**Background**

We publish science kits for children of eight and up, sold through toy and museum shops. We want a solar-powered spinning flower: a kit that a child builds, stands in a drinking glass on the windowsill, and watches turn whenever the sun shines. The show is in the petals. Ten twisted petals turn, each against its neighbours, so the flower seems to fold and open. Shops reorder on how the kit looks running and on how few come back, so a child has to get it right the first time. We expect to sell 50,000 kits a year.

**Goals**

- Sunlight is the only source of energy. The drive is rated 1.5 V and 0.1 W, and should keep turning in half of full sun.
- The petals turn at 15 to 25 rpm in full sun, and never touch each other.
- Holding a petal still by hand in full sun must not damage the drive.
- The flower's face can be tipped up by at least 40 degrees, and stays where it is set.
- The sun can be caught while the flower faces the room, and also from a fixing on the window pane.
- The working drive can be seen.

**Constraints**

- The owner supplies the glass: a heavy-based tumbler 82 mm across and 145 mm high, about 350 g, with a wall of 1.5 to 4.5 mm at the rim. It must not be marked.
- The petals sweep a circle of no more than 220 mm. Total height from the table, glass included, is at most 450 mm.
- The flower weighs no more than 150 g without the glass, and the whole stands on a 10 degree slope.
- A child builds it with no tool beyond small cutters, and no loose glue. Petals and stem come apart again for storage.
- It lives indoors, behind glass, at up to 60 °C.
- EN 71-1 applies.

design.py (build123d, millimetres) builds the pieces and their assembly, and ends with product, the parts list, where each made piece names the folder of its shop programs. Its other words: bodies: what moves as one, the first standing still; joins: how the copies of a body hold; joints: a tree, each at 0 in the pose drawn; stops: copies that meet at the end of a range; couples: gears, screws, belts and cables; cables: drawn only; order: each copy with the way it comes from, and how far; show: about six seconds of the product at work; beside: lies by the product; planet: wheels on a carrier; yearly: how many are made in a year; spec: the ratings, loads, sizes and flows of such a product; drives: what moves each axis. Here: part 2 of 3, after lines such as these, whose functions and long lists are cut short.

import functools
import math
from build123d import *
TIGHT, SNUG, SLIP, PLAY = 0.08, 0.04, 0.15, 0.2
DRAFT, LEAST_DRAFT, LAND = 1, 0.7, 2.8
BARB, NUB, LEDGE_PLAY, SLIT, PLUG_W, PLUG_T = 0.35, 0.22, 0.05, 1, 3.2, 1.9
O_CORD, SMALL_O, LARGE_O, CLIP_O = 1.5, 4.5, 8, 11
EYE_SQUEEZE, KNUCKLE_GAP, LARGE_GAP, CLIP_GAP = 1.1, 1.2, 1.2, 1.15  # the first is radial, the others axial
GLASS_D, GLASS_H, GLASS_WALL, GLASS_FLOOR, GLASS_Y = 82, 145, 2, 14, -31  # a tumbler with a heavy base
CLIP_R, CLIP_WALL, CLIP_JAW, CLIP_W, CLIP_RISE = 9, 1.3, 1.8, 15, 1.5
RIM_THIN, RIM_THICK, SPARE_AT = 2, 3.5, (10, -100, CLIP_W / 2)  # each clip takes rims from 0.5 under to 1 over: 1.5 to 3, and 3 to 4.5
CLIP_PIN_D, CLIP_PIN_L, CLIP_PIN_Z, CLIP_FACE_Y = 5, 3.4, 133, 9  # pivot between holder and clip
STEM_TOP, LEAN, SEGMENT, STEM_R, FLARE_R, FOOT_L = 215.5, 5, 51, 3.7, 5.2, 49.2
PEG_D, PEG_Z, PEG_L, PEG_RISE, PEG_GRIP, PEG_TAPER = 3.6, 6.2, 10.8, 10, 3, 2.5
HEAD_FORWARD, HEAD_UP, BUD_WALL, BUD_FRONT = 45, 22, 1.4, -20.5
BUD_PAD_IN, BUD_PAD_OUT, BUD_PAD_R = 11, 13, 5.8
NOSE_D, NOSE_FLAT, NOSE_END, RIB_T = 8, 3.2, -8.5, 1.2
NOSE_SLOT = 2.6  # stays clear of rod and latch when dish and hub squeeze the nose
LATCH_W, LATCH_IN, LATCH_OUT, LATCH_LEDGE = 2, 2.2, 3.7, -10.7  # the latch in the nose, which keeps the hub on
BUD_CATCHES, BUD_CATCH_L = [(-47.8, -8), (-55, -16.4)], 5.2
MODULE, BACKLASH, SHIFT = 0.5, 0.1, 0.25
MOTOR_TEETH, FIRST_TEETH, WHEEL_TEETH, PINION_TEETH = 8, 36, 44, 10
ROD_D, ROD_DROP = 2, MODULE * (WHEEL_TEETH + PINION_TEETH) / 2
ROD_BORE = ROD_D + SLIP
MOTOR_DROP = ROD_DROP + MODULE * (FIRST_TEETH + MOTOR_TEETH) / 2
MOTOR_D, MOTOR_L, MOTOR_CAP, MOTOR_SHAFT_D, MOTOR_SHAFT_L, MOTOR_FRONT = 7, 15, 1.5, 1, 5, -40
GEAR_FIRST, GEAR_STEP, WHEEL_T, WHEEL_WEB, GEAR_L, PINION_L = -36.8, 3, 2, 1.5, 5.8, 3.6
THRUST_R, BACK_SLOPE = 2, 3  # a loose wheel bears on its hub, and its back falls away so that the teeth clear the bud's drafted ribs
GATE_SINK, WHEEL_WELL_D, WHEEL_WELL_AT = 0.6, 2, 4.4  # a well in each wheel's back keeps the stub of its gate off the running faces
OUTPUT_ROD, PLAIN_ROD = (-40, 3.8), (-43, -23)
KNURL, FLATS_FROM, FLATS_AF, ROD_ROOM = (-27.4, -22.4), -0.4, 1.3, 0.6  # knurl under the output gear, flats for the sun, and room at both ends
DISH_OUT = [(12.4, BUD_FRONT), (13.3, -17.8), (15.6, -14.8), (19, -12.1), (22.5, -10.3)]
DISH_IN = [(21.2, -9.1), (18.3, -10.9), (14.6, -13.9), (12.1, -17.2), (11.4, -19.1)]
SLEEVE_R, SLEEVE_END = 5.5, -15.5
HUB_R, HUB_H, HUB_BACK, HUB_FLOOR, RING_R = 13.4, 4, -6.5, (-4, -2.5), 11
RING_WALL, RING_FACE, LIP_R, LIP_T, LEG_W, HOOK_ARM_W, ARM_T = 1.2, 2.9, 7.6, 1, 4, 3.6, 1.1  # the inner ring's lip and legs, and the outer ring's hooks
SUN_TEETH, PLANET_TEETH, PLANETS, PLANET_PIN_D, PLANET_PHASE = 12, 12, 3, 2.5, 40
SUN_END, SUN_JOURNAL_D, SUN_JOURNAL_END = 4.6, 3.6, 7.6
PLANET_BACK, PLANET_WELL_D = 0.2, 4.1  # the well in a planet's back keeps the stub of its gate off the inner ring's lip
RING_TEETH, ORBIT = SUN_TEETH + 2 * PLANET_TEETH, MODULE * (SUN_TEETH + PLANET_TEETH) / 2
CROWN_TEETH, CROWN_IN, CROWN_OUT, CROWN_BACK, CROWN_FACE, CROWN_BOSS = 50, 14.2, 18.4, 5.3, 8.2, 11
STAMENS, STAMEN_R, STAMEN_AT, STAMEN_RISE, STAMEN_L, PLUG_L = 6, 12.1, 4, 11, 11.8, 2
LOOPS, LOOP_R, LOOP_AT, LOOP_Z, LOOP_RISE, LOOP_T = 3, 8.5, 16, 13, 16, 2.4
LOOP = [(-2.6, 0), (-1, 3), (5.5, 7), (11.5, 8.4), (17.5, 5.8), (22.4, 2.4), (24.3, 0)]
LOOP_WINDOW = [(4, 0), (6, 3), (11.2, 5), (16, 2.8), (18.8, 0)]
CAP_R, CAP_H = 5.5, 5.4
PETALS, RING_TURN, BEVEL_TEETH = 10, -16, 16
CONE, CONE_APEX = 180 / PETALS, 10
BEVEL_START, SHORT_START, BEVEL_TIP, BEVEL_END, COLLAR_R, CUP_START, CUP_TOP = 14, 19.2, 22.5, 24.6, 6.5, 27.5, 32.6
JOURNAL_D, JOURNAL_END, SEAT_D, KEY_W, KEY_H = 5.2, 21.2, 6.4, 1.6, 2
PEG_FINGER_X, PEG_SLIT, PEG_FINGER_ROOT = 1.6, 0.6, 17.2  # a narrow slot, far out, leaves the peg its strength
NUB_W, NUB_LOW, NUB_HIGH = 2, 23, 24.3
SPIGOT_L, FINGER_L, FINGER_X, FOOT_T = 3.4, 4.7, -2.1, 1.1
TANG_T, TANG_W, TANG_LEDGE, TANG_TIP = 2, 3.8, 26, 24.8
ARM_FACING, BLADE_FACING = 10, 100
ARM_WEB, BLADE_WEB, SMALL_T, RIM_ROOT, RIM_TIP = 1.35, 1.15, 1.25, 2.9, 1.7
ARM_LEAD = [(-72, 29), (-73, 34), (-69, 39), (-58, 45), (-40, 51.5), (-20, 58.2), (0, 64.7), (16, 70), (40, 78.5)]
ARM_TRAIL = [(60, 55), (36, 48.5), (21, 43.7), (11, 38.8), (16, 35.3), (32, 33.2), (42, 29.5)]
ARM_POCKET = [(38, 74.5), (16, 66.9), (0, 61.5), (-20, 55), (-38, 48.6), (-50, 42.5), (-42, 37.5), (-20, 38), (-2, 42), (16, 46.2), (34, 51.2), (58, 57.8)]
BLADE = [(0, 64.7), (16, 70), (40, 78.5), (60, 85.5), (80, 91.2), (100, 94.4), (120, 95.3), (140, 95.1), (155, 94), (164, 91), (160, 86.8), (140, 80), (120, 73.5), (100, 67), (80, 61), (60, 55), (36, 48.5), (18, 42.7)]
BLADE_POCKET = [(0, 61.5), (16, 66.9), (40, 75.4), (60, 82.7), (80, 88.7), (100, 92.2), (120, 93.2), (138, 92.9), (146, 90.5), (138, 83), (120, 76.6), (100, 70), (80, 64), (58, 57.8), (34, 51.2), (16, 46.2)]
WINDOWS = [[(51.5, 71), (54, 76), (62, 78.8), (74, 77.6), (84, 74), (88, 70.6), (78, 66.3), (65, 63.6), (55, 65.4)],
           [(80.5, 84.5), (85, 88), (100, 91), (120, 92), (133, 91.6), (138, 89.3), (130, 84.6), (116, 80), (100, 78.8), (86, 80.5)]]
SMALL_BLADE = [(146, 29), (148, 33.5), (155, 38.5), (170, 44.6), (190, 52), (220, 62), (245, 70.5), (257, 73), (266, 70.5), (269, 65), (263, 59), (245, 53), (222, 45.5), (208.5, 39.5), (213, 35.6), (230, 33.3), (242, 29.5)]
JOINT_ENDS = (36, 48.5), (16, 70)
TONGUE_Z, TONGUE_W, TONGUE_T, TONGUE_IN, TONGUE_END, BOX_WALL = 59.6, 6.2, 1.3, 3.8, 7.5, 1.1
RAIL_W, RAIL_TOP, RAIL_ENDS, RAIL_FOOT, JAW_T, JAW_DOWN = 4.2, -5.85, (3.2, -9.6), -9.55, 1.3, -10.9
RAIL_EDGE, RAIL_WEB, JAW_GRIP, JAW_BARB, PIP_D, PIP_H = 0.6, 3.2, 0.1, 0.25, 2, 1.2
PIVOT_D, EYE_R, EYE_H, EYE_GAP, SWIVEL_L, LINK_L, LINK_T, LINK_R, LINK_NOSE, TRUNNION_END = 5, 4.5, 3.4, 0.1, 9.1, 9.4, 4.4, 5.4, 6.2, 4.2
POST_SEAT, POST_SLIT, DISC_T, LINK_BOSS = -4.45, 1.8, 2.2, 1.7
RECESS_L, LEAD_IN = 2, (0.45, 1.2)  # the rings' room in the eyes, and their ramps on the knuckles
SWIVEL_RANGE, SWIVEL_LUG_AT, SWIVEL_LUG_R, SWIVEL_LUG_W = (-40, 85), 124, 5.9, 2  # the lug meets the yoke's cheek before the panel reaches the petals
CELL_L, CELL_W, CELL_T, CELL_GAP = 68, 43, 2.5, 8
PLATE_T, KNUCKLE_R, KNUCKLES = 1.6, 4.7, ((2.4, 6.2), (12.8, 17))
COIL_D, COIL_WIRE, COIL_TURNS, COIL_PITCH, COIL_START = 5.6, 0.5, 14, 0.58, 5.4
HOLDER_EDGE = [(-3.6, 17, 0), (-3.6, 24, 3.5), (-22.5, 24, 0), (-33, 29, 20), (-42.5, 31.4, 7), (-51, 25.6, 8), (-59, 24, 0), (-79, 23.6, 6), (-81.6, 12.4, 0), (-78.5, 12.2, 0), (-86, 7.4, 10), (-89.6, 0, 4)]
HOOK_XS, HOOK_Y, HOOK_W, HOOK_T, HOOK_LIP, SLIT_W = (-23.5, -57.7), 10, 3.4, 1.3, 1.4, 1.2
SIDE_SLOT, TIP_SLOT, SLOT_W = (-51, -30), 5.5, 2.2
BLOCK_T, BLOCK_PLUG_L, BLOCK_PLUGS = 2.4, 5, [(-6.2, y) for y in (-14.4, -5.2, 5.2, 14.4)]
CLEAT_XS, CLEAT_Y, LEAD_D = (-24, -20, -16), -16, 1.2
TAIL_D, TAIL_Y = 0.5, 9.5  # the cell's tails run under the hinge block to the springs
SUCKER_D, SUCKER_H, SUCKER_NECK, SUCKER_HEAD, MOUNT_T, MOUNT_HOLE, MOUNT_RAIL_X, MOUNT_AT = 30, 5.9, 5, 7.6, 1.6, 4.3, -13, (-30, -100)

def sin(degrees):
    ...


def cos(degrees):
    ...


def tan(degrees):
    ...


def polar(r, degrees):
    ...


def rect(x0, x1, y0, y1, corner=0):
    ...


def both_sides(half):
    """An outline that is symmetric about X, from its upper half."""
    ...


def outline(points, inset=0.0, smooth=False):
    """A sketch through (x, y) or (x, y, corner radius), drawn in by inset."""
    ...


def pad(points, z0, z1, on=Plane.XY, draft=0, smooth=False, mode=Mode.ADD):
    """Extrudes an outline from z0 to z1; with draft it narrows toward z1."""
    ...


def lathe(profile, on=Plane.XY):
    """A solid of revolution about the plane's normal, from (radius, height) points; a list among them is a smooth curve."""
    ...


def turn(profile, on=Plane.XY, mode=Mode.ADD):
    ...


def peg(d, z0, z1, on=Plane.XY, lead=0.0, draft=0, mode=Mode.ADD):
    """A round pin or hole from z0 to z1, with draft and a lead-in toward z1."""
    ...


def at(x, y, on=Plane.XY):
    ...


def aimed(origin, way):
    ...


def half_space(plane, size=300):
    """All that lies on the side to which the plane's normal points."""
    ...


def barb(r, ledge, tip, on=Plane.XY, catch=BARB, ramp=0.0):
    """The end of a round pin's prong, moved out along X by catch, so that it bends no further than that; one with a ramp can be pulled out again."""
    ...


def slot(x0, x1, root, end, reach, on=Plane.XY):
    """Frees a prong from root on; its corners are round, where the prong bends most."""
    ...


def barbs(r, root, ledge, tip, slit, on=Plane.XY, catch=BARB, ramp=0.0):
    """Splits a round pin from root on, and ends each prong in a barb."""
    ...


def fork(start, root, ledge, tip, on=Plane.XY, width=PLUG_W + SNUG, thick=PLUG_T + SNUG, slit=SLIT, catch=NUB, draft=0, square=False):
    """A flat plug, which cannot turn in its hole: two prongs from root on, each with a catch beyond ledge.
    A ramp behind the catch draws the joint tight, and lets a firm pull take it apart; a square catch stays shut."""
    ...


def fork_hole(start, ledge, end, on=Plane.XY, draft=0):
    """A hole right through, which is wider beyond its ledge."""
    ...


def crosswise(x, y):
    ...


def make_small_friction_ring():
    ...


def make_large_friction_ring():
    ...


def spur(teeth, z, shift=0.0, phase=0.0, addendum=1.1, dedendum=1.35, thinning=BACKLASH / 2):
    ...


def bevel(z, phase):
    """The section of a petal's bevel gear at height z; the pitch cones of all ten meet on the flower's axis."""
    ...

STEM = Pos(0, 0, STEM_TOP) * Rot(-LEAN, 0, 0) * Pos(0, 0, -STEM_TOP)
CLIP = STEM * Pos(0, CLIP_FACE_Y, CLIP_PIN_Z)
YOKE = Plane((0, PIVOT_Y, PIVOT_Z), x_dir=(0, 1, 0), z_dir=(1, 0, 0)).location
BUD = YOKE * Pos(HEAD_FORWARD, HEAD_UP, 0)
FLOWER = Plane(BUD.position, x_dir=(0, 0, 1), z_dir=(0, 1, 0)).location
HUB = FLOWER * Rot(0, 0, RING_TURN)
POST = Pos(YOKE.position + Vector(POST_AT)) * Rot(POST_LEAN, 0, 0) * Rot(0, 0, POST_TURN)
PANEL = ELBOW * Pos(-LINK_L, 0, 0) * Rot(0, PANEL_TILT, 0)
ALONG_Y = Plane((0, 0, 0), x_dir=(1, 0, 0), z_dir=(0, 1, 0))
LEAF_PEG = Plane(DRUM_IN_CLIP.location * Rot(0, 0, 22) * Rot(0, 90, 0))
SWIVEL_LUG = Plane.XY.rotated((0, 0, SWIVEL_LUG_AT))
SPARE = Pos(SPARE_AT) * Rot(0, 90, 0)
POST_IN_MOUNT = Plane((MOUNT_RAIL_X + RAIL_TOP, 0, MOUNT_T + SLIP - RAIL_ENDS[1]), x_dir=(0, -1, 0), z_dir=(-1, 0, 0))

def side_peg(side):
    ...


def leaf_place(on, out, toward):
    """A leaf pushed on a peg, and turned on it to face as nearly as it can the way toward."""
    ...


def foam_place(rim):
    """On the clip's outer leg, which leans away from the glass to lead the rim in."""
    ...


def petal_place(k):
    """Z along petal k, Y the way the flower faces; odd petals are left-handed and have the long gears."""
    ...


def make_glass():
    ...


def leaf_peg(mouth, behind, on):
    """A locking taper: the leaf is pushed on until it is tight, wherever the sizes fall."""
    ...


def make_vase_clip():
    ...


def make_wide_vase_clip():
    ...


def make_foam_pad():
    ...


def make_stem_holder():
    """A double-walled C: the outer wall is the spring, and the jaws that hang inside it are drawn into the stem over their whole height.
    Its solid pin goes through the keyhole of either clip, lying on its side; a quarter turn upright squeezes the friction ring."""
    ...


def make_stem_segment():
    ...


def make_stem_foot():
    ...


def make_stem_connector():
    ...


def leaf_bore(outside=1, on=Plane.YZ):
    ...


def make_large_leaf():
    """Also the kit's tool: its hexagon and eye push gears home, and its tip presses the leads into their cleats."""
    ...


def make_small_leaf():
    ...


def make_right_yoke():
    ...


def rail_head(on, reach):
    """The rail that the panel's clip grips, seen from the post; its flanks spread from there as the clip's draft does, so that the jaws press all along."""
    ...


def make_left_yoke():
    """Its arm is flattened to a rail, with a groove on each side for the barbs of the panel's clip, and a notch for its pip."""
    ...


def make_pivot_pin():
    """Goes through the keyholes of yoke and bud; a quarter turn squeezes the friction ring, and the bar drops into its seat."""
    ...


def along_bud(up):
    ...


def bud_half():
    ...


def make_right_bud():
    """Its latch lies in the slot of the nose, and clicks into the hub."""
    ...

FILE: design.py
def make_left_bud():
    with BuildPart() as bud:
        add(bud_half().mirror(Plane.XY))
        with BuildPart():  # the nose carries dish and hub; the output rod drops in through its slot
            r = (NOSE_D + TIGHT) / 2
            turn([(0, BUD_FRONT - 1), (r, BUD_FRONT - 1), (r, NOSE_END - 0.5), (r - 0.4, NOSE_END - 0.1), (0, NOSE_END)], along_bud(0))
            pad(rect(BUD_FRONT - 2, BUD_FRONT, -5, 5), 0, 5, draft=-DRAFT, mode=Mode.SUBTRACT)
            pad(rect(BUD_FRONT - 2, NOSE_END, NOSE_FLAT, 5), -5, 5, mode=Mode.SUBTRACT)
            pad(rect(BUD_FRONT - 2, NOSE_END, -NOSE_SLOT / 2, NOSE_SLOT / 2), 0, 5, draft=-DRAFT, mode=Mode.SUBTRACT)
            peg(NOSE_SLOT, BUD_FRONT - 2, NOSE_END, along_bud(0), mode=Mode.SUBTRACT)
        for place in BUD_CATCHES:
            fork_hole(0, -BUD_CATCH_L, -15, at(*place), LEAST_DRAFT)
    return bud.part


# Motor and spur train

def make_motor_can():
    r = MOTOR_D / 2
    with BuildPart() as can:
        turn([(MOTOR_SHAFT_D / 2 + 0.02, 0), (r - 0.4, 0), (r, -0.4), (r, -MOTOR_L), (0, -MOTOR_L), (0, -10.1), (MOTOR_SHAFT_D / 2 + 0.02, -10.1)])
    return can.part


def make_motor_cap():
    with BuildPart() as cap:
        peg(MOTOR_D, -MOTOR_L, -MOTOR_L - MOTOR_CAP, lead=0.2)
    return cap.part


def make_motor_shaft():
    with BuildPart() as shaft:
        peg(MOTOR_SHAFT_D, -10, MOTOR_SHAFT_L, lead=0.15)
    return shaft.part


def make_motor_pinion():
    with BuildPart() as pinion:
        extrude(spur(MOTOR_TEETH, 0, SHIFT, 0.5, addendum=0.95), PINION_L)
        peg(MOTOR_SHAFT_D - SNUG / 2, 0, PINION_L, mode=Mode.SUBTRACT)
    return pinion.part


def behind_wheel(reach):
    """The room behind a loose wheel, out to the radius reach."""
    return lathe([(0, -1), (reach, -1), (reach, (reach - THRUST_R) * tan(BACK_SLOPE)), (THRUST_R, 0), (0, 0)])


def gate_well():
    peg(WHEEL_WELL_D, 0, GATE_SINK, at(WHEEL_WELL_AT, 0), draft=DRAFT, mode=Mode.SUBTRACT)


def compound_gear(teeth):
    with BuildPart() as gear:
        extrude(spur(teeth, 0, -SHIFT), WHEEL_T)
        peg(MODULE * teeth - 4.5, WHEEL_T, WHEEL_WEB, mode=Mode.SUBTRACT)
        add(behind_wheel(MODULE * teeth), mode=Mode.SUBTRACT)
        gate_well()
        extrude(spur(PINION_TEETH, 1, SHIFT, 0.5, addendum=1), GEAR_L - 1)
        peg(ROD_BORE, 0, GEAR_L, mode=Mode.SUBTRACT)
    return gear.part


def make_first_gear():
    return compound_gear(FIRST_TEETH)


def make_middle_gear():
    return compound_gear(WHEEL_TEETH)


def make_output_gear():
    length = BUD_FRONT - BUD_WALL - SLIP - GEAR_FIRST - 3 * GEAR_STEP
    with BuildPart() as gear:
        extrude(spur(WHEEL_TEETH, 0, -SHIFT), WHEEL_T)
        peg(MODULE * WHEEL_TEETH - 4.5, WHEEL_T, WHEEL_WEB, mode=Mode.SUBTRACT)
        gate_well()
        peg(5, 1, length, draft=DRAFT)
        peg(ROD_D - SNUG, 0, length, mode=Mode.SUBTRACT)
    return gear.part


def rod(ends):
    length, r = ends[1] - ends[0], ROD_D / 2
    with BuildPart() as wire:
        turn([(0, 0), (r - 0.2, 0), (r, 0.2), (r, length - 0.2), (r - 0.2, length), (0, length)])
    return wire.part


def make_output_rod():
    """Knurled for the output gear, which is pressed on in a jig; the sun slips onto the two flats."""
    start, end = OUTPUT_ROD
    with BuildPart() as wire:
        add(rod(OUTPUT_ROD))
        for side in (1, -1):
            pad(rect(side * FLATS_AF / 2, side * ROD_D, -ROD_D, ROD_D), FLATS_FROM - start, end - start, mode=Mode.SUBTRACT)
    return wire.part


def make_plain_rod():
    return rod(PLAIN_ROD)


# Dish, hub and planetary stage

def nose_bore(z0, z1, on=Plane.XY):
    """A bore with one flat, which keys a piece to the nose of the bud; it grips at z0 and opens toward z1."""
    land = z0 + math.copysign(LAND, z1 - z0)
    with BuildPart() as bore:
        for start, end, draft in ((z0, land, 0), (land, z1, -LEAST_DRAFT)):
            with BuildPart():
                peg(NOSE_D, start, end, on, draft=draft)
                pad(rect(-5, NOSE_FLAT, -5, 5), start, end, on, draft, mode=Mode.INTERSECT)
    return bore.part


def make_dish():
    rim, floor = DISH_IN[0][1], DISH_IN[-1][1]
    with BuildPart() as dish:
        turn([(0, BUD_FRONT), DISH_OUT, (DISH_OUT[-1][0], rim), DISH_IN, (SLEEVE_R + 0.1, floor), (SLEEVE_R, SLEEVE_END), (0, SLEEVE_END)])
        add(nose_bore(BUD_FRONT, SLEEVE_END), mode=Mode.SUBTRACT)
        pad(rect(-LATCH_W / 2 - 0.1, LATCH_W / 2 + 0.1, 0, NOSE_D / 2 + BARB + 0.1), BUD_FRONT, SLEEVE_END, draft=-LEAST_DRAFT, mode=Mode.SUBTRACT)  # lets the latch pass
    return dish.part


def thirds(first):
    return [Plane.XY.rotated((0, 0, first + 360 / PLANETS * k)) for k in range(PLANETS)]


def sector(profile, width, on, draft=0):
    """The strip of a ring that lies along the plane's X; with draft it narrows downward."""
    heights = [z for _, z in profile]
    with BuildPart(mode=Mode.PRIVATE) as strip:
        turn(profile, on)
        pad(rect(1, 20, -width / 2, width / 2), max(heights), min(heights), on, draft, mode=Mode.INTERSECT)
    return strip.part


def latch_window(reach):
    """The window in the hub's sleeve; pressing the latch through it frees the hub."""
    with BuildPart(mode=Mode.PRIVATE) as window:
        pad(rect(-LATCH_W / 2 - 0.2, LATCH_W / 2 + 0.2, LATCH_LEDGE - LEDGE_PLAY, NOSE_END + 0.1), -NOSE_FLAT, -reach, Plane.XZ)
    return window.part


def make_hub():
    """Ten pegs round a cup for the inner ring; the output rod runs in its floor. Each peg is a journal, with a sprung finger at one side whose barb keeps the gear on."""
    slope, (back, floor), journal, ledge = HUB_H * tan(DRAFT), HUB_FLOOR, (JOURNAL_D - SLIP) / 2, JOURNAL_END + 0.1
    root = journal + (ledge - BEVEL_START) * tan(LEAST_DRAFT)
    with BuildPart() as hub:
        turn([(0, SLEEVE_END), (SLEEVE_R, SLEEVE_END), (SLEEVE_R + 0.2, back - 0.8), (SLEEVE_R + 1, back), (RING_R + 1, back), (RING_R + 1, floor), (2.7, floor), (2.6, 0), (0, 0)])
        for place in thirds(RING_TURN):
            pad(rect(RING_R - ARM_T - 0.9, HUB_R, -LEG_W / 2 - 0.1, LEG_W / 2 + 0.1), back, floor, place, mode=Mode.SUBTRACT)
        turn([(RING_R + 0.05, HUB_BACK), (HUB_R - 0.1, HUB_BACK), (HUB_R, 0), (HUB_R - slope, HUB_H), (RING_R + 0.6, HUB_H), (RING_R + 0.08, HUB_H - 0.9), (RING_R, floor)])
        for k in range(PETALS):
            angle = RING_TURN + 2 * CONE * k
            out = Plane((0, 0, 0), (*polar(1, angle + 90), 0), (*polar(1, angle), 0))
            turn([(0, RING_R + 0.6), (3.8, RING_R + 0.6), (3.6, BEVEL_START - 0.2), (root + 0.15, BEVEL_START - 0.2), (root, BEVEL_START), (journal, ledge), (journal - 0.3, ledge + 0.4), (0, ledge + 0.4)], out)
            barb(journal - 0.01, ledge, ledge + 1.1, out, BARB + 0.05)
            slot(PEG_FINGER_X - PEG_SLIT, PEG_FINGER_X, PEG_FINGER_ROOT, ledge + 2, JOURNAL_D, out)
            pad(rect(0, PEG_FINGER_X, -JOURNAL_D, JOURNAL_D), ledge + 0.4, ledge + 2, out, mode=Mode.SUBTRACT)
        add(nose_bore(NOSE_END + 0.1, SLEEVE_END), mode=Mode.SUBTRACT)
        peg(2 * NOSE_FLAT - 0.2, NOSE_END, back, draft=DRAFT, mode=Mode.SUBTRACT)
        turn([(0, back), (ROD_BORE / 2 + 0.6, back), (ROD_BORE / 2, back + 0.6), (ROD_BORE / 2, 0), (0, 0)], mode=Mode.SUBTRACT)
        add(latch_window(2 * SLEEVE_R), mode=Mode.SUBTRACT)
    return hub.part


def make_inner_ring():
    """Stands on the hub's floor; three legs key it there, and hook behind the hub's rim. The outer ring runs between its rim and its lip."""
    r, floor, top, ledge = RING_R - 0.05, HUB_FLOOR[1], CROWN_BACK - SLIP, HUB_BACK - LEDGE_PLAY
    leg = [(r - ARM_T - 0.2, -LIP_T / 2), (r - ARM_T, ledge - 1.3), (r - 0.1, ledge - 1.3), (r + BARB + 0.1, ledge - 0.2), (r + BARB + 0.1, ledge), (r, ledge), (r - 0.1, -LIP_T / 2)]
    with BuildPart() as ring:
        turn([(LIP_R, -LIP_T), (r - RING_WALL - 0.1, -LIP_T), (r - RING_WALL - 0.1, floor), (r - 0.2, floor), (r - 0.2, -LIP_T), (r, -LIP_T), (r - (top + LIP_T) * tan(DRAFT), top), (r - RING_WALL + 0.05, top), (r - RING_WALL, RING_FACE), (LIP_R + 0.4, RING_FACE), (LIP_R + 0.4, 0)])
        extrude(spur(RING_TEETH, 0, addendum=1.25, dedendum=0.75, thinning=-BACKLASH), RING_FACE, mode=Mode.SUBTRACT)
        for place in thirds(0):
            pad(rect(LIP_R + 1, RING_R + 1, -LEG_W / 2 - SLIT, LEG_W / 2 + SLIT), -LIP_T, floor - 1, place, mode=Mode.SUBTRACT)
        add([sector(leg, LEG_W, place, LEAST_DRAFT) for place in thirds(0)])
    return ring.part


def make_sun_gear():
    """A slip fit on the rod's flats; hub and outer ring shut it in, and its journal carries the outer ring."""
    bore, flats, end = ROD_D + TIGHT, FLATS_AF + TIGHT, OUTPUT_ROD[1] + ROD_ROOM
    with BuildPart() as sun:
        extrude(spur(SUN_TEETH, 0.2, phase=0.5 + PLANET_PHASE * SUN_TEETH / 360, addendum=0.95, dedendum=1.25), SUN_END - 0.2)
        peg(SUN_JOURNAL_D - SLIP, SUN_END, SUN_JOURNAL_END, lead=0.3)
        with BuildPart(mode=Mode.SUBTRACT):
            peg(bore, 0, end)
            pad(rect(-flats / 2, flats / 2, -bore, bore), 0, end, mode=Mode.INTERSECT)
        turn([(0, 0.2), (bore / 2 + 0.1, 0.2), (flats / 2 - 0.1, 0.8), (0, 0.8)], mode=Mode.SUBTRACT)
    return sun.part


def make_planet():
    r = (PLANET_PIN_D + PLAY) / 2
    with BuildPart() as planet:
        extrude(spur(PLANET_TEETH, PLANET_BACK, addendum=0.95, dedendum=1.25), SUN_END - PLANET_BACK)
        turn([(0, 0), (r, 0), (r, SUN_END - 0.3), (r + 0.3, SUN_END), (0, SUN_END)], mode=Mode.SUBTRACT)
        peg(PLANET_WELL_D, 0, PLANET_BACK + GATE_SINK, mode=Mode.SUBTRACT)
    return planet.part


def crown_gap(r):
    """The space between two teeth of the crown, across it at radius r."""
    module, pitch = 2 * r / CROWN_TEETH, r * tan(CONE)
    side = [(module * (math.pi / 4 + 0.07 - depth * tan(20)), pitch + depth * module / cos(CONE)) for depth in (-1.3, 1.25)]
    return Face(Wire.make_polygon([(r, way * y, z) for way, (y, z) in ((1, side[0]), (1, side[1]), (-1, side[1]), (-1, side[0]))]))

def hook_windows():
    """The room over the barbs of the outer ring's hooks, out through its face."""
    r, ledge = LIP_R - 0.1, -LIP_T - LEDGE_PLAY
    room = [(r, ledge), (r + 1.1, ledge), (r + 1.2, CROWN_FACE), (r - (CROWN_FACE - ledge) * tan(LEAST_DRAFT), CROWN_FACE)]
    return [sector(room, HOOK_ARM_W + 0.6, place, LEAST_DRAFT) for place in thirds(PLANET_PHASE + 180 / PLANETS)]


def make_outer_ring():
    """Carries the planets, and drives the five long bevel gears with the crown on its back.
    Three hooks between the planets run under the inner ring's lip, and keep the crown in mesh."""
    tips, r, ledge = tan(CONE) - 0.9 * 2 / CROWN_TEETH / cos(CONE), LIP_R - 0.1, -LIP_T - LEDGE_PLAY
    hook = [(r - ARM_T - 0.2, CROWN_BACK), (r - ARM_T + 0.1, ledge - 1.2), (r - 0.1, ledge - 1.2), (r + BARB + 0.1, ledge - 0.2), (r + BARB + 0.1, CROWN_BACK)]
    with BuildPart() as ring:
        turn([(0, CROWN_BACK - 0.5), (2.9, CROWN_BACK - 0.5), (3, CROWN_BACK), (CROWN_IN - 0.1, CROWN_BACK), (CROWN_IN, CROWN_IN * tips), (CROWN_OUT, CROWN_OUT * tips), (CROWN_OUT + 0.1, CROWN_FACE),
              (3, CROWN_FACE), (2.9, CROWN_BOSS - 0.6), (0, CROWN_BOSS - 0.6)])
        leaf_peg(CROWN_BOSS, 0.8, Plane.XY)
        gap = Solid.make_loft([crown_gap(r).outer_wire() for r in (CROWN_IN - 0.4, CROWN_OUT + 0.5)], ruled=True)
        with PolarLocations(0, CROWN_TEETH):
            add(gap, mode=Mode.SUBTRACT)
        for k in range(PLANETS):
            place = at(*polar(ORBIT, PLANET_PHASE + 360 / PLANETS * k))
            peg(4, CROWN_BACK, CROWN_BACK - 0.5, place, draft=5)
            peg(PLANET_PIN_D + 0.05, CROWN_BACK, 0.5, place, lead=0.3, draft=LEAST_DRAFT)
        for place in thirds(PLANET_PHASE + 180 / PLANETS):
            add(sector(hook, HOOK_ARM_W, place, LEAST_DRAFT))
        add(hook_windows(), mode=Mode.SUBTRACT)
        for count, radius, first, lie in ((STAMENS, STAMEN_R, STAMEN_AT, 0), (LOOPS, LOOP_R, LOOP_AT, 90)):
            for angle in range(first, 360, 360 // count):
                fork_hole(CROWN_FACE, CROWN_FACE - PLUG_L, CROWN_BACK, at(*polar(radius, angle)).rotated((0, 0, angle + lie)))
        turn([(0, CROWN_BACK - 0.5), (SUN_JOURNAL_D / 2 + 0.3, CROWN_BACK - 0.5), (SUN_JOURNAL_D / 2, CROWN_BACK - 0.2), (SUN_JOURNAL_D / 2, SUN_JOURNAL_END + 0.2), (1, CROWN_BOSS - 2), (0, CROWN_BOSS - 2)], mode=Mode.SUBTRACT)
    return ring.part


def make_centre_cap():
    """Pushed onto the outer ring's tapered peg."""
    dome = [(CAP_R * cos(a), 1 + (CAP_H - 1) * sin(a)) for a in (2, 25, 50, 75)]
    with BuildPart() as cap:
        turn([(0, 0), (3, 0), (3.1, 1.8), (4, 1.8), (CAP_R - 1.3, 0), (CAP_R, 0), dome, (0, dome[-1][1])])
        add(leaf_bore(on=Plane.XY), mode=Mode.SUBTRACT)
    return cap.part


def make_stamen():
    with BuildPart() as stamen:
        peg(3.8, 0, 3.2, lead=0.4)
        turn([(0, 0), (1.1, 0), (1.1, STAMEN_L - 5.4), (2.15, STAMEN_L - 4.4), (2.15, STAMEN_L - 0.6), (1.5, STAMEN_L), (0, STAMEN_L)], aimed((0, 0, 1.3), (cos(STAMEN_RISE), 0, sin(STAMEN_RISE))))
        fork(0, 2, -PLUG_L, CROWN_BACK - CROWN_FACE, catch=BARB - 0.05)
    return stamen.part


LOOP_PLANE = Plane((0, 0, LOOP_Z - CROWN_FACE), x_dir=(cos(LOOP_RISE), 0, sin(LOOP_RISE)), z_dir=(-sin(LOOP_RISE), 0, cos(LOOP_RISE)))


def make_loop():
    with BuildPart() as loop:
        pad(both_sides(LOOP), 0, 20, smooth=True)
        split(bisect_by=LOOP_PLANE.offset(-LOOP_T / 2))
        split(bisect_by=LOOP_PLANE.offset(LOOP_T / 2), keep=Keep.BOTTOM)
        with BuildPart(mode=Mode.SUBTRACT):
            extrude(outline(both_sides(LOOP_WINDOW), -1.5, smooth=True), 20, dir=(0, 0, 1))
            split(bisect_by=LOOP_PLANE, keep=Keep.BOTTOM)
        pad(both_sides(LOOP_WINDOW), 0, 20, smooth=True, mode=Mode.SUBTRACT)
        peg(4.4, LOOP_Z - CROWN_FACE, 0, draft=DRAFT)
        fork(0, 2, -PLUG_L, CROWN_BACK - CROWN_FACE, crosswise(0, 0))
    return loop.part


# Petals

def spigot_nub():
    """The nub on the springy finger of an arm's spigot, opposite its key."""
    r = (SEAT_D - SNUG) / 2
    with BuildPart() as nub:
        turn([(r - 0.15, NUB_LOW), (r + NUB, NUB_LOW + 0.6), (r + NUB, NUB_HIGH - 0.4), (r - 0.15, NUB_HIGH)])
        pad(rect(-5, 0, -NUB_W / 2, NUB_W / 2), NUB_LOW - 1, NUB_HIGH + 1, mode=Mode.INTERSECT)
    return nub.part


def nub_window(reach):
    """The window in the side of a bevel gear, which takes the nub."""
    with BuildPart(mode=Mode.PRIVATE) as window:
        pad(rect(-NUB_W / 2 - 0.1, NUB_W / 2 + 0.1, NUB_LOW, NUB_HIGH - 0.1), 0.4 - SEAT_D / 2, -reach, Plane.YZ, -LEAST_DRAFT)
    return window.part


def bevel_gear(start, teeth_at):
    """Its keyway lies on X, and a tooth at the given angle. It is pushed onto its peg by the collar; pressing the peg's finger through the seat frees it again."""
    tip, seat, phase = BEVEL_TIP * tan(CONE + 2), SEAT_D / 2, teeth_at * BEVEL_TEETH / 360
    with BuildPart() as gear:
        loft([bevel(start, phase), bevel(BEVEL_END + 0.2, phase)], ruled=True)
        turn([(0, BEVEL_START), (tip + 1, BEVEL_START), (tip + 1, BEVEL_TIP - (BEVEL_END - BEVEL_TIP) / (tip - COLLAR_R)), (COLLAR_R, BEVEL_END), (0, BEVEL_END)], mode=Mode.INTERSECT)
        turn([(0, BEVEL_START), (3.7, BEVEL_START), (4.9, SHORT_START + 0.1), (0, SHORT_START + 0.1)])
        peg(2 * COLLAR_R, BEVEL_END, CUP_START, draft=DRAFT)
        peg(JOURNAL_D, JOURNAL_END, BEVEL_START, draft=-LEAST_DRAFT, mode=Mode.SUBTRACT)
        turn([(0, BEVEL_START), (JOURNAL_D / 2 + 0.35, BEVEL_START), (JOURNAL_D / 2, BEVEL_START + 0.45), (0, BEVEL_START + 0.45)], mode=Mode.SUBTRACT)
        turn([(0, JOURNAL_END), (seat - 0.05, JOURNAL_END), (seat, CUP_START - LAND), (seat, CUP_START - 0.3), (seat + 0.3, CUP_START), (0, CUP_START)], mode=Mode.SUBTRACT)
        pad(rect(0, SEAT_D / 2 + 1.5, -KEY_W / 2, KEY_W / 2), CUP_START - KEY_H, CUP_START, mode=Mode.SUBTRACT)
        add(nub_window(tip + 1), mode=Mode.SUBTRACT)
    return gear.part


def make_long_bevel_gear():
    return bevel_gear(BEVEL_START, ARM_FACING)


def make_short_bevel_gear():
    return bevel_gear(SHORT_START, 180 / BEVEL_TEETH - ARM_FACING)


def cone_r(z):
    return (z - CONE_APEX) * tan(CONE)


def on_cone(angle, z):
    return Vector(*polar(cone_r(z), angle), z)


def cone_normal(angle):
    return Vector(*polar(cos(CONE), angle), -sin(CONE))


def cone_wall(outer, root, tip):
    """The half of the petal's cone that faces X, from outer below its skin to a depth that runs from root to tip."""
    z0, z1 = CUP_START + 3, 98
    wall = Face(Wire.make_polygon([(cone_r(z) - depth, 0, z) for z, depth in ((z0, outer), (z1, outer), (z1, tip), (z0, root))]))
    return Solid.revolve(wall, 200, Axis.Z).rotate(Axis.Z, -100)


def cone_edge(places, facing, hole=False, closed=False):
    """The face of an edge that runs clockwise through places: square to the skin, but leaning inward wherever the mould needs it."""
    points = [on_cone(a - facing, z) for a, z in places]
    outside, inside = [], []
    for k, (point, (a, _)) in enumerate(zip(points, places)):
        before, after = (points[k - 1], points[(k + 1) % len(points)]) if closed else (points[max(k - 1, 0)], points[min(k + 1, len(points) - 1)])
        normal = cone_normal(a - facing)
        away = normal.cross((after - point).normalized() + (point - before).normalized() if point not in (before, after) else after - before).normalized() * (-1 if hole else 1)
        lean = min(max(math.degrees(math.atan2(away.X, normal.X)) + 4, 0), 60)
        way = normal + away * tan(lean)
        outside.append(point + way * 0.6)
        inside.append(point - way * (5 if closed else 3.6))
    steps = [0]
    for a, b in zip(points, points[1:] + points[:1] * closed):
        steps.append(steps[-1] + (b - a).length)
    return Face.make_surface_from_curves(*(Edge.make_spline(p, periodic=closed, parameters=steps) for p in (outside, inside)))


def trimmed(solid, edges, place, facing, depth):
    """What the edges leave of a solid round the given place on the cone."""
    probe = on_cone(place[0] - facing, place[1]) - cone_normal(place[0] - facing) * depth
    for edge in edges:
        solid = next(s for part in solid.split(edge, Keep.ALL) for s in part.solids() if s.is_inside(probe))
    return solid


def joint_face(facing):
    """Where arm and large petal meet; its normal points into the petal."""
    low, high = (on_cone(a - facing, z) for a, z in JOINT_ENDS)
    across = Vector(*polar(1, ARM_FACING - facing))
    return Plane(low, x_dir=across, z_dir=(high - low).cross(across))


def tongue_plane(facing):
    """Across the tongue, which points the way the large petal faces: X outward, Y along the petal's axis."""
    return Plane(Rot(0, 0, ARM_FACING - facing) * Plane.XZ.location)


def tongue_section(grow, outward=0):
    low, high = TONGUE_Z - TONGUE_W / 2 - grow, TONGUE_Z + TONGUE_W / 2 + grow
    return [(cone_r(z) - TONGUE_IN + side * (TONGUE_T / 2 + grow) + outward * (side > 0), z) for side, z in ((-1, low), (1, low), (1, high), (-1, high))]


CUP_FACE = aimed((0, 0, CUP_TOP), (-tan(LEAST_DRAFT), 0, 1))


def tongue_top(facing):
    """Along the upper edge of the tongue: X toward its end, Y up."""
    top = TONGUE_Z + TONGUE_W / 2
    return Plane(Rot(0, 0, ARM_FACING - facing) * Pos(cone_r(top) - TONGUE_IN, 0, top) * Plane.YZ.location)


def tongue_nub():
    end = TONGUE_END - 0.1
    pad([(end, -0.2), (end, 0), (end - 0.5, NUB), (end - 0.8, NUB), (end - 1.05, 0), (end - 1.05, -0.2)], -0.45, 0.45, tongue_top(ARM_FACING))


def tongue_window(height):
    """The window in the roof of the large petal's socket, which takes the tongue's nub."""
    with BuildPart(mode=Mode.PRIVATE) as window:
        pad(rect(TONGUE_END - 1.2, TONGUE_END + 0.1, -0.3, height), -0.55, 0.55, tongue_top(BLADE_FACING))
    return window.part


@functools.cache
def make_right_arm():
    """Root cup and the lower half of the large blade; it faces X."""
    face, middle = joint_face(ARM_FACING), (-20, 48)
    wall, pocket = (s.split(CUP_FACE).split(face.offset(-rim), Keep.BOTTOM) for s, rim in ((cone_wall(0, RIM_ROOT, RIM_TIP), 0), (cone_wall(ARM_WEB, RIM_ROOT + 0.3, RIM_ROOT + 0.3), BOX_WALL)))
    with BuildPart() as arm:
        turn([(0, CUP_START), (COLLAR_R, CUP_START), (cone_r(CUP_TOP - FOOT_T), CUP_TOP - FOOT_T), (cone_r(CUP_TOP + 1), CUP_TOP + 1), (0, CUP_TOP + 1)])
        split(bisect_by=CUP_FACE, keep=Keep.BOTTOM)
        add(half_space(CUP_FACE.offset(-FOOT_T)) & half_space(Plane.ZY), mode=Mode.SUBTRACT)
        pad(rect(-1, 3.2, -0.7, 0.7), CUP_TOP - FOOT_T + 0.1, CUP_TOP + 1, mode=Mode.SUBTRACT)
        split(bisect_by=aimed((FINGER_X, 0, CUP_START), (tan(LEAST_DRAFT), 0, 1)))
        with BuildPart(mode=Mode.SUBTRACT):
            peg(2 * COLLAR_R - 2.6, CUP_START, CUP_START + 2.6, draft=DRAFT)
            split(bisect_by=Plane.YZ.offset(FINGER_X))
        peg(SEAT_D + TIGHT, CUP_START + 2.6, CUP_START - SPIGOT_L, lead=0.3)
        with BuildPart():
            peg(SEAT_D - SNUG, CUP_START, CUP_START - FINGER_L, lead=0.2)
            pad(rect(-4, FINGER_X, -1.5, 1.5), CUP_START, CUP_START - FINGER_L, mode=Mode.INTERSECT)
        pad(rect(0, SEAT_D / 2 + 1.2, -KEY_W / 2 + 0.03, KEY_W / 2 - 0.03), CUP_START - KEY_H + 0.2, CUP_START + 2.8)
        add(spigot_nub())
        pad(rect(FINGER_X, 0.1 - TANG_T / 2, -4, 4), CUP_START - SPIGOT_L, CUP_START + 2.6, mode=Mode.SUBTRACT)
        for half, top in ((TANG_W / 2, CUP_TOP + 1), (SEAT_D, TANG_LEDGE)):
            pad(rect(-TANG_T / 2, TANG_T / 2, -half, half), CUP_START - SPIGOT_L, top, mode=Mode.SUBTRACT)
        add(trimmed(wall, [cone_edge(ARM_LEAD, ARM_FACING), cone_edge(ARM_TRAIL, ARM_FACING)], middle, ARM_FACING, 1))
        add(trimmed(pocket, [cone_edge(ARM_POCKET[::-1], ARM_FACING, hole=True)], middle, ARM_FACING, 2), mode=Mode.SUBTRACT)
        with BuildPart():
            pad(tongue_section(TIGHT / 2, 5), -1, -TONGUE_END, tongue_plane(ARM_FACING))
            add(cone_wall(0.5, 6, 6), mode=Mode.INTERSECT)
            split(bisect_by=face, keep=Keep.BOTTOM)
        with BuildPart():
            pad(tongue_section(TIGHT / 2), -1, -TONGUE_END, tongue_plane(ARM_FACING))
            pad(rect(0, 30, TONGUE_Z + 1, TONGUE_Z + 1 + SLIT), -3.4, -TONGUE_END, tongue_plane(ARM_FACING), mode=Mode.SUBTRACT)
        tongue_nub()
    return arm.part


@functools.cache
def make_right_large_petal():
    """The upper half of the large blade, with two windows; it faces X."""
    face, middle = joint_face(BLADE_FACING), (90, 76)
    wall, pocket = (s.split(face).solids().sort_by(SortBy.VOLUME)[-1] for s in (cone_wall(0, RIM_ROOT, RIM_TIP), cone_wall(BLADE_WEB, RIM_ROOT + 0.3, RIM_ROOT + 0.3)))
    with BuildPart() as petal:
        add(trimmed(wall, [cone_edge(BLADE, BLADE_FACING)], middle, BLADE_FACING, 1))
        add(trimmed(pocket, [cone_edge(BLADE_POCKET, BLADE_FACING, hole=True)], middle, BLADE_FACING, 2), mode=Mode.SUBTRACT)
        with BuildPart():
            pad(tongue_section(BOX_WALL + 0.2, 6), -14, 0, tongue_plane(BLADE_FACING), DRAFT)
            add(cone_wall(0.5, 6.5, 6.5), mode=Mode.INTERSECT)
            split(bisect_by=face)
        for window in WINDOWS:
            inside = [sum(v) / len(v) for v in zip(*window)]
            add(trimmed(cone_wall(-0.2, 3.2, 3.2), [cone_edge(window, BLADE_FACING, hole=True, closed=True)], inside, BLADE_FACING, 1), mode=Mode.SUBTRACT)
        pad(tongue_section(0), 0, -TONGUE_END - 0.2, tongue_plane(BLADE_FACING), mode=Mode.SUBTRACT)
        add(tongue_window(3), mode=Mode.SUBTRACT)
    return petal.part


@functools.cache
def make_right_small_petal():
    """A blade on half a disc, which closes the arm's cup; it faces X, and stands opposite the arm."""
    facing, low = ARM_FACING + 180, CUP_TOP - FOOT_T
    with BuildPart() as petal:
        turn([(0, low), (cone_r(low) - 0.1, low + 0.1), (cone_r(low + 0.2), low + 0.2), (cone_r(CUP_TOP + 1), CUP_TOP + 1), (0, CUP_TOP + 1)])
        split(bisect_by=CUP_FACE, keep=Keep.BOTTOM)
        split(bisect_by=Plane.YZ)
        pad(rect(-3.1, 1, -0.6, 0.6), low + 0.15, CUP_TOP - 0.02)
        fork(CUP_TOP - 0.02, low - 0.5, TANG_LEDGE, TANG_TIP, crosswise(0, 0), TANG_W + TIGHT, TANG_T + TIGHT, slit=1.4, catch=BARB)
        add(trimmed(cone_wall(0, SMALL_T + 0.3, SMALL_T - 0.3).split(CUP_FACE), [cone_edge(SMALL_BLADE, facing)], (215, 52), facing, 0.5))
    return petal.part


def left_handed(right):
    with BuildPart() as left:
        add(mirror(right, Plane.XZ, mode=Mode.PRIVATE))
    return left.part


def make_left_arm():
    return left_handed(make_right_arm())


def make_left_large_petal():
    return left_handed(make_right_large_petal())


def make_left_small_petal():
    return left_handed(make_right_small_petal())


# Panel and its arm

def pivot_post(root, top, on=Plane.XY):
    """A split pin for an eye that ends at top. The eye squeezes the friction ring onto the pin's root, across the axis."""
    r, ledge = (PIVOT_D - SLIP) / 2, top + LEDGE_PLAY
    peg(2 * r, root - 0.5, ledge, on)
    barbs(r, root, ledge, ledge + 1.3, POST_SLIT, on, catch=BARB + 0.03)


def pivot_eye(mouth, top, on=Plane.XY):
    """The bore for such a pin, with the ring's recess and a lead-in to each."""
    r, ring, floor = PIVOT_D / 2, (PIVOT_D - SLIP) / 2 + EYE_SQUEEZE, mouth + RECESS_L
    turn([(0, mouth), (ring + 0.3, mouth), (ring, mouth + 0.45), (ring, floor), (r + 0.3, floor), (r, floor + 0.3), (r, top), (0, top)], on, Mode.SUBTRACT)


def make_arm_clip():
    """A channel that snaps over the yoke's rail or the window mount's, with the post on which the arm swivels.
    Its jaws are drawn into the rail, and a pip in the rail's notch keeps it from sliding."""
    inner, outer, grip = RAIL_W / 2, RAIL_W / 2 + JAW_T, RAIL_W / 2 - JAW_GRIP
    side = [(outer, POST_SEAT, 2.6), (outer, JAW_DOWN), (inner - 0.05, JAW_DOWN), (grip - JAW_BARB, RAIL_FOOT - 0.5), (grip - JAW_BARB, RAIL_FOOT - 0.3), (grip, RAIL_FOOT), (inner, RAIL_TOP - RAIL_EDGE), (inner - RAIL_EDGE, RAIL_TOP)]
    with BuildPart() as clip:
        for end in RAIL_ENDS:
            pad([*side, *((-x, *rest) for x, *rest in side[::-1])], 0, -end, Plane.XZ, LEAST_DRAFT)
        turn([(0, RAIL_TOP + 0.1), (EYE_R - 0.2, RAIL_TOP + 0.2), (EYE_R - 0.2, POST_SEAT - 0.03), (0, POST_SEAT + 0.04)])
        peg(PIP_D, RAIL_TOP + 0.5, RAIL_TOP - PIP_H, lead=0.3)
        pivot_post(POST_SEAT + 0.05, EYE_H / 2)
    return clip.part


def make_swivel_link():
    elbow, skirt, top = at(-SWIVEL_L, 0, ALONG_Y), POST_SEAT + EYE_GAP, EYE_H / 2
    with BuildPart() as link:
        turn([(0, skirt), (EYE_R - 0.05, skirt), (EYE_R, 0), (EYE_R - 0.03, top - 0.3), (EYE_R - 0.3, top), (0, top)])
        pad([(0, -DISC_T / 2 - 0.8), (EYE_R / 2 - SWIVEL_L, -DISC_T / 2 - 0.8), (-SWIVEL_L, -DISC_T / 2), (-SWIVEL_L, DISC_T / 2 - 0.1), (0, DISC_T / 2 - 0.1)], -top, top)
        turn([(0, -DISC_T / 2), (EYE_R, -DISC_T / 2 + 0.08), (EYE_R, DISC_T / 2 - 0.04), (0, DISC_T / 2 + 0.04)], elbow)
        pivot_post(DISC_T / 2 + 0.05, DISC_T / 2 + EYE_GAP + LINK_T + LINK_BOSS, elbow)
        pad(rect(-SWIVEL_L - 3.6, -SWIVEL_L + 3.6, -DISC_T / 2 - 1.2, 0), -0.55, 0.55)
        for end in (3.6, -3.6):
            pad(rect(-SWIVEL_L - 0.55, -SWIVEL_L + 0.55, -DISC_T / 2 - 1.2, 0), 0, end, draft=DRAFT)
        lug = [(EYE_R - 0.5, 0), (EYE_R - 0.5, skirt), (EYE_R, skirt), (EYE_R, RAIL_TOP + 0.3), (SWIVEL_LUG_R, RAIL_TOP + 0.3), (SWIVEL_LUG_R, skirt + 0.4), (EYE_R + 0.1, skirt + 1.4), (EYE_R + 0.04, 0)]
        add(sector(lug, SWIVEL_LUG_W, SWIVEL_LUG))
        pivot_eye(skirt, top)
    return link.part


def make_hinge_link():
    """Its trunnions turn in the panel's knuckles, its eye on the swivel link's pin; three recesses take friction rings, which are stretched onto their pins."""
    half, eye, trunnion = LINK_T / 2, at(LINK_L, 0), PIVOT_D - SLIP
    with BuildPart() as link:
        for r, place in ((LINK_R, Plane.XY), (EYE_R, eye)):
            turn([(0, -half), (r - 0.3, -half), (r - 0.03, -half + 0.3), (r, 0), (r - 0.03, half - 0.3), (r - 0.3, half), (0, half)], place)
        pad(rect(3, LINK_L - 2, -3, 3), -half, half)
        pad(both_sides([(-2, 0), (-4, 3.2), (-LINK_NOSE, 0.6)]), 0.3 - half, half - 0.3)
        peg(PIVOT_D + 2.2, half, half + LINK_BOSS, eye, lead=0.2)
        for way in (1, -1):
            peg(trunnion + 2 * O_CORD + 0.4, way * half, way * (KNUCKLES[0][0] - KNUCKLE_GAP), mode=Mode.SUBTRACT)
            peg(trunnion, 0, way * (TRUNNION_END - 0.1), lead=0.3)
        pivot_eye(-half, half + LINK_BOSS, eye)
    return link.part


def knuckle_ramps():
    """Where the halves of the inner knuckles meet, their faces fall back, so that the friction rings ride in on a ramp."""
    face, (deep, long) = KNUCKLES[0][0], LEAD_IN
    with BuildPart(mode=Mode.PRIVATE) as ramps:
        pad(both_sides([(face + deep, 0), (face, long), (-face, long), (-face - deep, 0)]), -KNUCKLE_R - 0.2, KNUCKLE_R + 0.2, Plane.YZ)
    return ramps.part


def knuckle_seats():
    """The room of the trunnions and of the spring terminals, along the hinge's axis."""
    with BuildPart() as seats:
        for way in (1, -1):
            peg(PIVOT_D, way * KNUCKLES[0][0], way * TRUNNION_END, ALONG_Y)
            for y0, y1 in ((COIL_START - 0.1, KNUCKLES[0][1]), (KNUCKLES[1][0], COIL_START + COIL_TURNS * COIL_PITCH + COIL_WIRE + 0.1)):
                peg(COIL_D + 0.1, way * y0, way * y1, ALONG_Y)
    return seats.part


def knuckles(keep):
    with BuildPart() as halves:
        for y0, y1 in KNUCKLES:
            for way in (1, -1):
                turn([(0, way * y0), (KNUCKLE_R - 0.3, way * (y0 + 0.06)), (KNUCKLE_R, way * (y0 + 0.35)), (KNUCKLE_R, way * (y1 - 0.35)), (KNUCKLE_R - 0.3, way * (y1 - 0.06)), (0, way * y1)], ALONG_Y)
        split(bisect_by=Plane.XY, keep=keep)
    return halves.part


def hook_places():
    """Each hook's plane: on the cell's edge, with Y pointing away from the cell."""
    sides = [Plane((x, way * (CELL_W / 2 + 0.1), 0), x_dir=(way, 0, 0), z_dir=(0, 0, 1)) for x in HOOK_XS for way in (1, -1)]
    return sides + [Plane((-CELL_GAP - CELL_L - 0.1, way * HOOK_Y, 0), x_dir=(0, 1, 0), z_dir=(0, 0, 1)) for way in (1, -1)]


def make_panel_holder():
    """A leaf; the cell slides under its six hooks from the hinge's end."""
    under, end = CELL_T + 0.1, -CELL_GAP - CELL_L
    with BuildPart() as holder:
        pad(both_sides(HOLDER_EDGE), 0, -PLATE_T)
        pad(rect(end + 0.8 - SLOT_W, end + 0.8, -TIP_SLOT, TIP_SLOT, 0.4), 0, -PLATE_T, mode=Mode.SUBTRACT)
        pad(rect(-LINK_NOSE - 0.4, 0, -KNUCKLES[0][0], KNUCKLES[0][0]), 0, -PLATE_T, mode=Mode.SUBTRACT)
        add(knuckles(Keep.BOTTOM))
        for way in (1, -1):
            for x0, x1 in ((-20, -8), (-74, -62)):
                pad(rect(x0, x1, way * (CELL_W / 2 + 0.1), way * (CELL_W / 2 + 1.2)), 0, 1)
            pad(rect(end - 1.2, end - 0.1, way * (HOOK_Y + 4), way * (CELL_W / 2 - 1.5)), 0, 1)
            pad(rect(*SIDE_SLOT, way * (CELL_W / 2 - 0.8), way * (CELL_W / 2 - 0.8 + SLOT_W), 0.4), 0, -PLATE_T, mode=Mode.SUBTRACT)
            for x in (HOOK_XS[0] + (HOOK_W + SLIT_W) / 2, HOOK_XS[1] - (HOOK_W + SLIT_W) / 2):
                pad(rect(x - SLIT_W / 2, x + SLIT_W / 2, way * (CELL_W / 2 - HOOK_LIP), way * 27), 0, -PLATE_T, mode=Mode.SUBTRACT)
            pad(rect(end + HOOK_LIP, -90, way * (HOOK_Y + HOOK_W / 2), way * (HOOK_Y + HOOK_W / 2 + SLIT_W)), 0, -PLATE_T, mode=Mode.SUBTRACT)
        for place in hook_places():
            pad(rect(-HOOK_W / 2, HOOK_W / 2, 0, HOOK_T), 0, under + 1.1, place, LEAST_DRAFT)
            pad(rect(-HOOK_W / 2 + 0.1, HOOK_W / 2 - 0.1, -HOOK_LIP, 0.5), under, under + 1.1, place)
            pad(rect(-HOOK_W / 2 - 0.1, HOOK_W / 2 + 0.1, -HOOK_LIP - 0.3, 0), 0, -PLATE_T, place, mode=Mode.SUBTRACT)
        pad(rect(CLEAT_XS[0] - 2, CLEAT_XS[-1] + 2, CLEAT_Y - 0.8, CLEAT_Y + 0.8), -PLATE_T, -PLATE_T - 2.2)
        for x in CLEAT_XS:  # each slot is narrower than a lead
            pad(rect(x - SLIT / 2, x + SLIT / 2, CLEAT_Y - 1, CLEAT_Y + 1), -PLATE_T, -PLATE_T - 2.2, mode=Mode.SUBTRACT)
        for place in BLOCK_PLUGS:
            pad(rect(-2.8, 2.8, -2.1, 2.1, 0.8), -1, -BLOCK_PLUG_L, crosswise(*place), DRAFT)
            fork_hole(0, -BLOCK_PLUG_L, -BLOCK_PLUG_L - 1, crosswise(*place), LEAST_DRAFT)
        add([knuckle_seats(), knuckle_ramps()], mode=Mode.SUBTRACT)
    return holder.part


def make_hinge_block():
    """Closes the knuckles over link and springs, and keeps the cell from sliding out."""
    end = KNUCKLES[1][1] - 0.1
    with BuildPart() as block:
        pad(rect(-CELL_GAP + 0.1, -3.4, -end, end), 0, BLOCK_T)
        pad(rect(-LINK_NOSE - 0.4, 0, -KNUCKLES[0][0], KNUCKLES[0][0]), 0, BLOCK_T, mode=Mode.SUBTRACT)
        add(knuckles(Keep.TOP))
        for way in (1, -1):
            pad(rect(-7, -4.8, way * 6.6, way * 12.6, 0.3), BLOCK_T, BLOCK_T - 0.7, mode=Mode.SUBTRACT)
            pad(rect(-CELL_GAP, 0, way * TAIL_Y - 0.5, way * TAIL_Y + 0.5), 0, TAIL_D + 0.2, mode=Mode.SUBTRACT)
        for place in BLOCK_PLUGS:
            fork(0, 0, -BLOCK_PLUG_L, -BLOCK_PLUG_L - 1.1, crosswise(*place), slit=1.1, catch=BARB - 0.05, draft=LEAST_DRAFT, square=True)
        add([knuckle_seats(), knuckle_ramps()], mode=Mode.SUBTRACT)
    return block.part


def make_solar_cell():
    x0, x1, half = -CELL_GAP - CELL_L, -CELL_GAP, CELL_W / 2
    with BuildPart() as cell:
        pad(rect(x0, x1, -half, half), 0, CELL_T - 0.1)
        chamfer(cell.edges().group_by(Axis.Z)[-1], 0.4)
        with BuildSketch(Plane.XY.offset(CELL_T - 0.1)):  # collector fingers and bus ribbons
            with Locations(*(((x0 + x1) / 2, way * 10.6) for way in (1, -1))):
                Rectangle(2.2, 19)
                with GridLocations(0, 2.1, 1, 8):
                    Rectangle(CELL_L - 6, 0.25)
            with Locations(((x0 + x1) / 2, 0)):
                Rectangle(1, 4)
        extrude(amount=0.1)
    return cell.part


def make_spring_terminal():
    with BuildPart() as spring:
        with BuildLine():
            coil = Helix(COIL_PITCH, COIL_TURNS * COIL_PITCH, (COIL_D - COIL_WIRE) / 2)
        with BuildSketch(aimed(coil @ 0, coil % 0)):
            Circle(COIL_WIRE / 2)
        sweep(is_frenet=True)
    return spring.part


def make_window_mount():
    """A rail like the yoke's stands off the pane, so that the arm can turn the cell to the sun outside; a notch and an end stop keep the clip on it.
    The square hole bites into the cup's soft neck, and keeps the mount from turning."""
    start, end = RAIL_ENDS[1] - 1, RAIL_ENDS[0] + SLIP
    web, back, wide = RAIL_WEB / 2, JAW_DOWN - 1.9, RAIL_W / 2 + JAW_T - 0.4
    with BuildPart() as mount:
        for way in (6, -6):
            pad(rect(MOUNT_RAIL_X - 2, 7, 0, MOUNT_T), 0, way, Plane.XZ, LEAST_DRAFT)
        pad(rect(MOUNT_RAIL_X - 1, 6, -6, 6, 3), 0, MOUNT_T, mode=Mode.INTERSECT)
        with BuildPart():
            pad(rect(-RAIL_W, RAIL_W, start, end), RAIL_FOOT, RAIL_TOP, POST_IN_MOUNT)
            add(rail_head(POST_IN_MOUNT, 12), mode=Mode.INTERSECT)
            pad(rect(-RAIL_W, RAIL_W, -PIP_D / 2 - 0.05, PIP_D / 2 + 0.05), RAIL_TOP - PIP_H - PLAY, RAIL_TOP, POST_IN_MOUNT, mode=Mode.SUBTRACT)
        pad(rect(-web, web, start, end), back, RAIL_FOOT, POST_IN_MOUNT)
        pad(rect(-wide, wide, start, end), back, back + 1.6, POST_IN_MOUNT)
        pad(rect(-wide, wide, end, end + 1.6), back, RAIL_TOP - 0.1, POST_IN_MOUNT)
        pad(rect(-MOUNT_HOLE / 2, MOUNT_HOLE / 2, -MOUNT_HOLE / 2, MOUNT_HOLE / 2, 0.5), 0, MOUNT_T, mode=Mode.SUBTRACT)
    return mount.part

def make_suction_cup():
    neck, r = SUCKER_NECK / 2, SUCKER_D / 2
    with BuildPart() as cup:
        turn([(0, MOUNT_T + 2.6), (2, MOUNT_T + 2.6), (SUCKER_HEAD / 2, MOUNT_T + 0.8), (SUCKER_HEAD / 2, MOUNT_T), (neck, MOUNT_T), (neck, 0),
              [(4.5, 0), (10, -2.4), (r, 0.5 - SUCKER_H)], [(r - 0.4, -SUCKER_H), (9, -3.7), (2, -2.6)], (0, -2.6)])
    return cup.part


if __name__ == "__main__":
    segment, connector, foam, pin, middle_gear, planet = make_stem_segment(), make_stem_connector(), make_foam_pad(), make_pivot_pin(), make_middle_gear(), make_planet()
    stamen, loop, spring = make_stamen(), make_loop(), make_spring_terminal()
    long_gear, short_gear = make_long_bevel_gear(), make_short_bevel_gear()
    left_arm, left_large, left_small = make_left_arm(), make_left_large_petal(), make_left_small_petal()
    levels = [STEM * Pos(0, 0, STEM_TOP - k * SEGMENT) for k in (1, 2, 3)]
    lefts, rights = ([petal_place(k) for k in range(first, PETALS + 1, 2)] for first in (1, 2))
    motor = FLOWER * Pos(-MOTOR_DROP, 0, MOTOR_FRONT)
    orbits = [HUB * Rot(0, 0, PLANET_PHASE + 360 / PLANETS * k) * Pos(ORBIT, 0, 0) for k in range(PLANETS)]
    large_leaf = levels[0] * leaf_place(side_peg(-1), PEG_L - PEG_GRIP, Vector(0, -sin(35), cos(35)))
    small_leaf = CLIP * leaf_place(LEAF_PEG, CLIP_R + 2.4, Vector(sin(18), -cos(18), 1))
    large_ring, small_ring = make_large_friction_ring(), make_small_friction_ring()
    large_seats = [YOKE * Pos(0, 0, side * (BUD_PAD_OUT + LARGE_GAP / 2)) for side in (1, -1)]
    small_seats = [POST * Pos(0, 0, POST_SEAT + RECESS_L / 2 + EYE_GAP), POST * Pos(-SWIVEL_L, (DISC_T + RECESS_L) / 2 + EYE_GAP, 0) * ALONG_Y.location,
                   *(PANEL * Pos(0, side * (KNUCKLES[0][0] - KNUCKLE_GAP / 2), 0) * ALONG_Y.location for side in (1, -1))]
    assembly = Compound(children=[
        Pos(0, GLASS_Y, 0) * make_glass(),  # Glass-1
        CLIP * make_vase_clip(),  # Vase clip-1
        *[place * foam_place(rim) * foam for place, rim in ((CLIP, RIM_THIN), (SPARE, RIM_THICK))],  # Foam pad
        SPARE * make_wide_vase_clip(),  # Wide vase clip-1
        small_leaf * make_small_leaf(),  # Small leaf-1
        STEM * Pos(0, 0, CLIP_PIN_Z) * make_stem_holder(),  # Stem holder-1
        *[place * segment for place in levels],  # Stem segment
        *[place * connector for place in levels],  # Stem connector
        levels[2] * Pos(0, 0, -FOOT_L) * make_stem_foot(),  # Stem foot-1
        large_leaf * make_large_leaf(),  # Large leaf-1
        YOKE * make_right_yoke(),  # Right yoke-1
        YOKE * make_left_yoke(),  # Left yoke-1
        *[YOKE * Rot(a, 0, 0) * Rot(0, 0, 90) * pin for a in (0, 180)],  # Pivot pin
        BUD * make_right_bud(),  # Right bud-1
        BUD * make_left_bud(),  # Left bud-1
        motor * make_motor_can(),  # Motor can-1
        motor * make_motor_cap(),  # Motor cap-1
        motor * make_motor_shaft(),  # Motor shaft-1
        motor * Pos(0, 0, MOTOR_SHAFT_L + 0.2 - PINION_L) * make_motor_pinion(),  # Motor pinion-1
        FLOWER * Pos(-ROD_DROP, 0, GEAR_FIRST) * make_first_gear(),  # First gear-1
        *[FLOWER * Pos(x, 0, GEAR_FIRST + k * GEAR_STEP) * middle_gear for k, x in ((1, 0), (2, -ROD_DROP))],  # Middle gear
        FLOWER * Pos(0, 0, GEAR_FIRST + 3 * GEAR_STEP) * make_output_gear(),  # Output gear-1
        HUB * Pos(0, 0, OUTPUT_ROD[0]) * make_output_rod(),  # Output rod-1
        FLOWER * Pos(-ROD_DROP, 0, PLAIN_ROD[0]) * make_plain_rod(),  # Plain rod-1
        FLOWER * make_dish(),  # Dish-1
        FLOWER * make_hub(),  # Hub-1
        HUB * make_inner_ring(),  # Inner ring-1
        HUB * make_sun_gear(),  # Sun gear-1
        *[place * planet for place in orbits],  # Planet
        HUB * make_outer_ring(),  # Outer ring-1
        HUB * Pos(0, 0, CROWN_BOSS) * make_centre_cap(),  # Centre cap-1
        *[HUB * Rot(0, 0, STAMEN_AT + 360 / STAMENS * k) * Pos(STAMEN_R, 0, CROWN_FACE) * stamen for k in range(STAMENS)],  # Stamen
        *[HUB * Rot(0, 0, LOOP_AT + 360 / LOOPS * k) * Pos(LOOP_R, 0, CROWN_FACE) * loop for k in range(LOOPS)],  # Loop
        *[place * Rot(0, 0, 180 - ARM_FACING) * long_gear for place in lefts],  # Long bevel gear
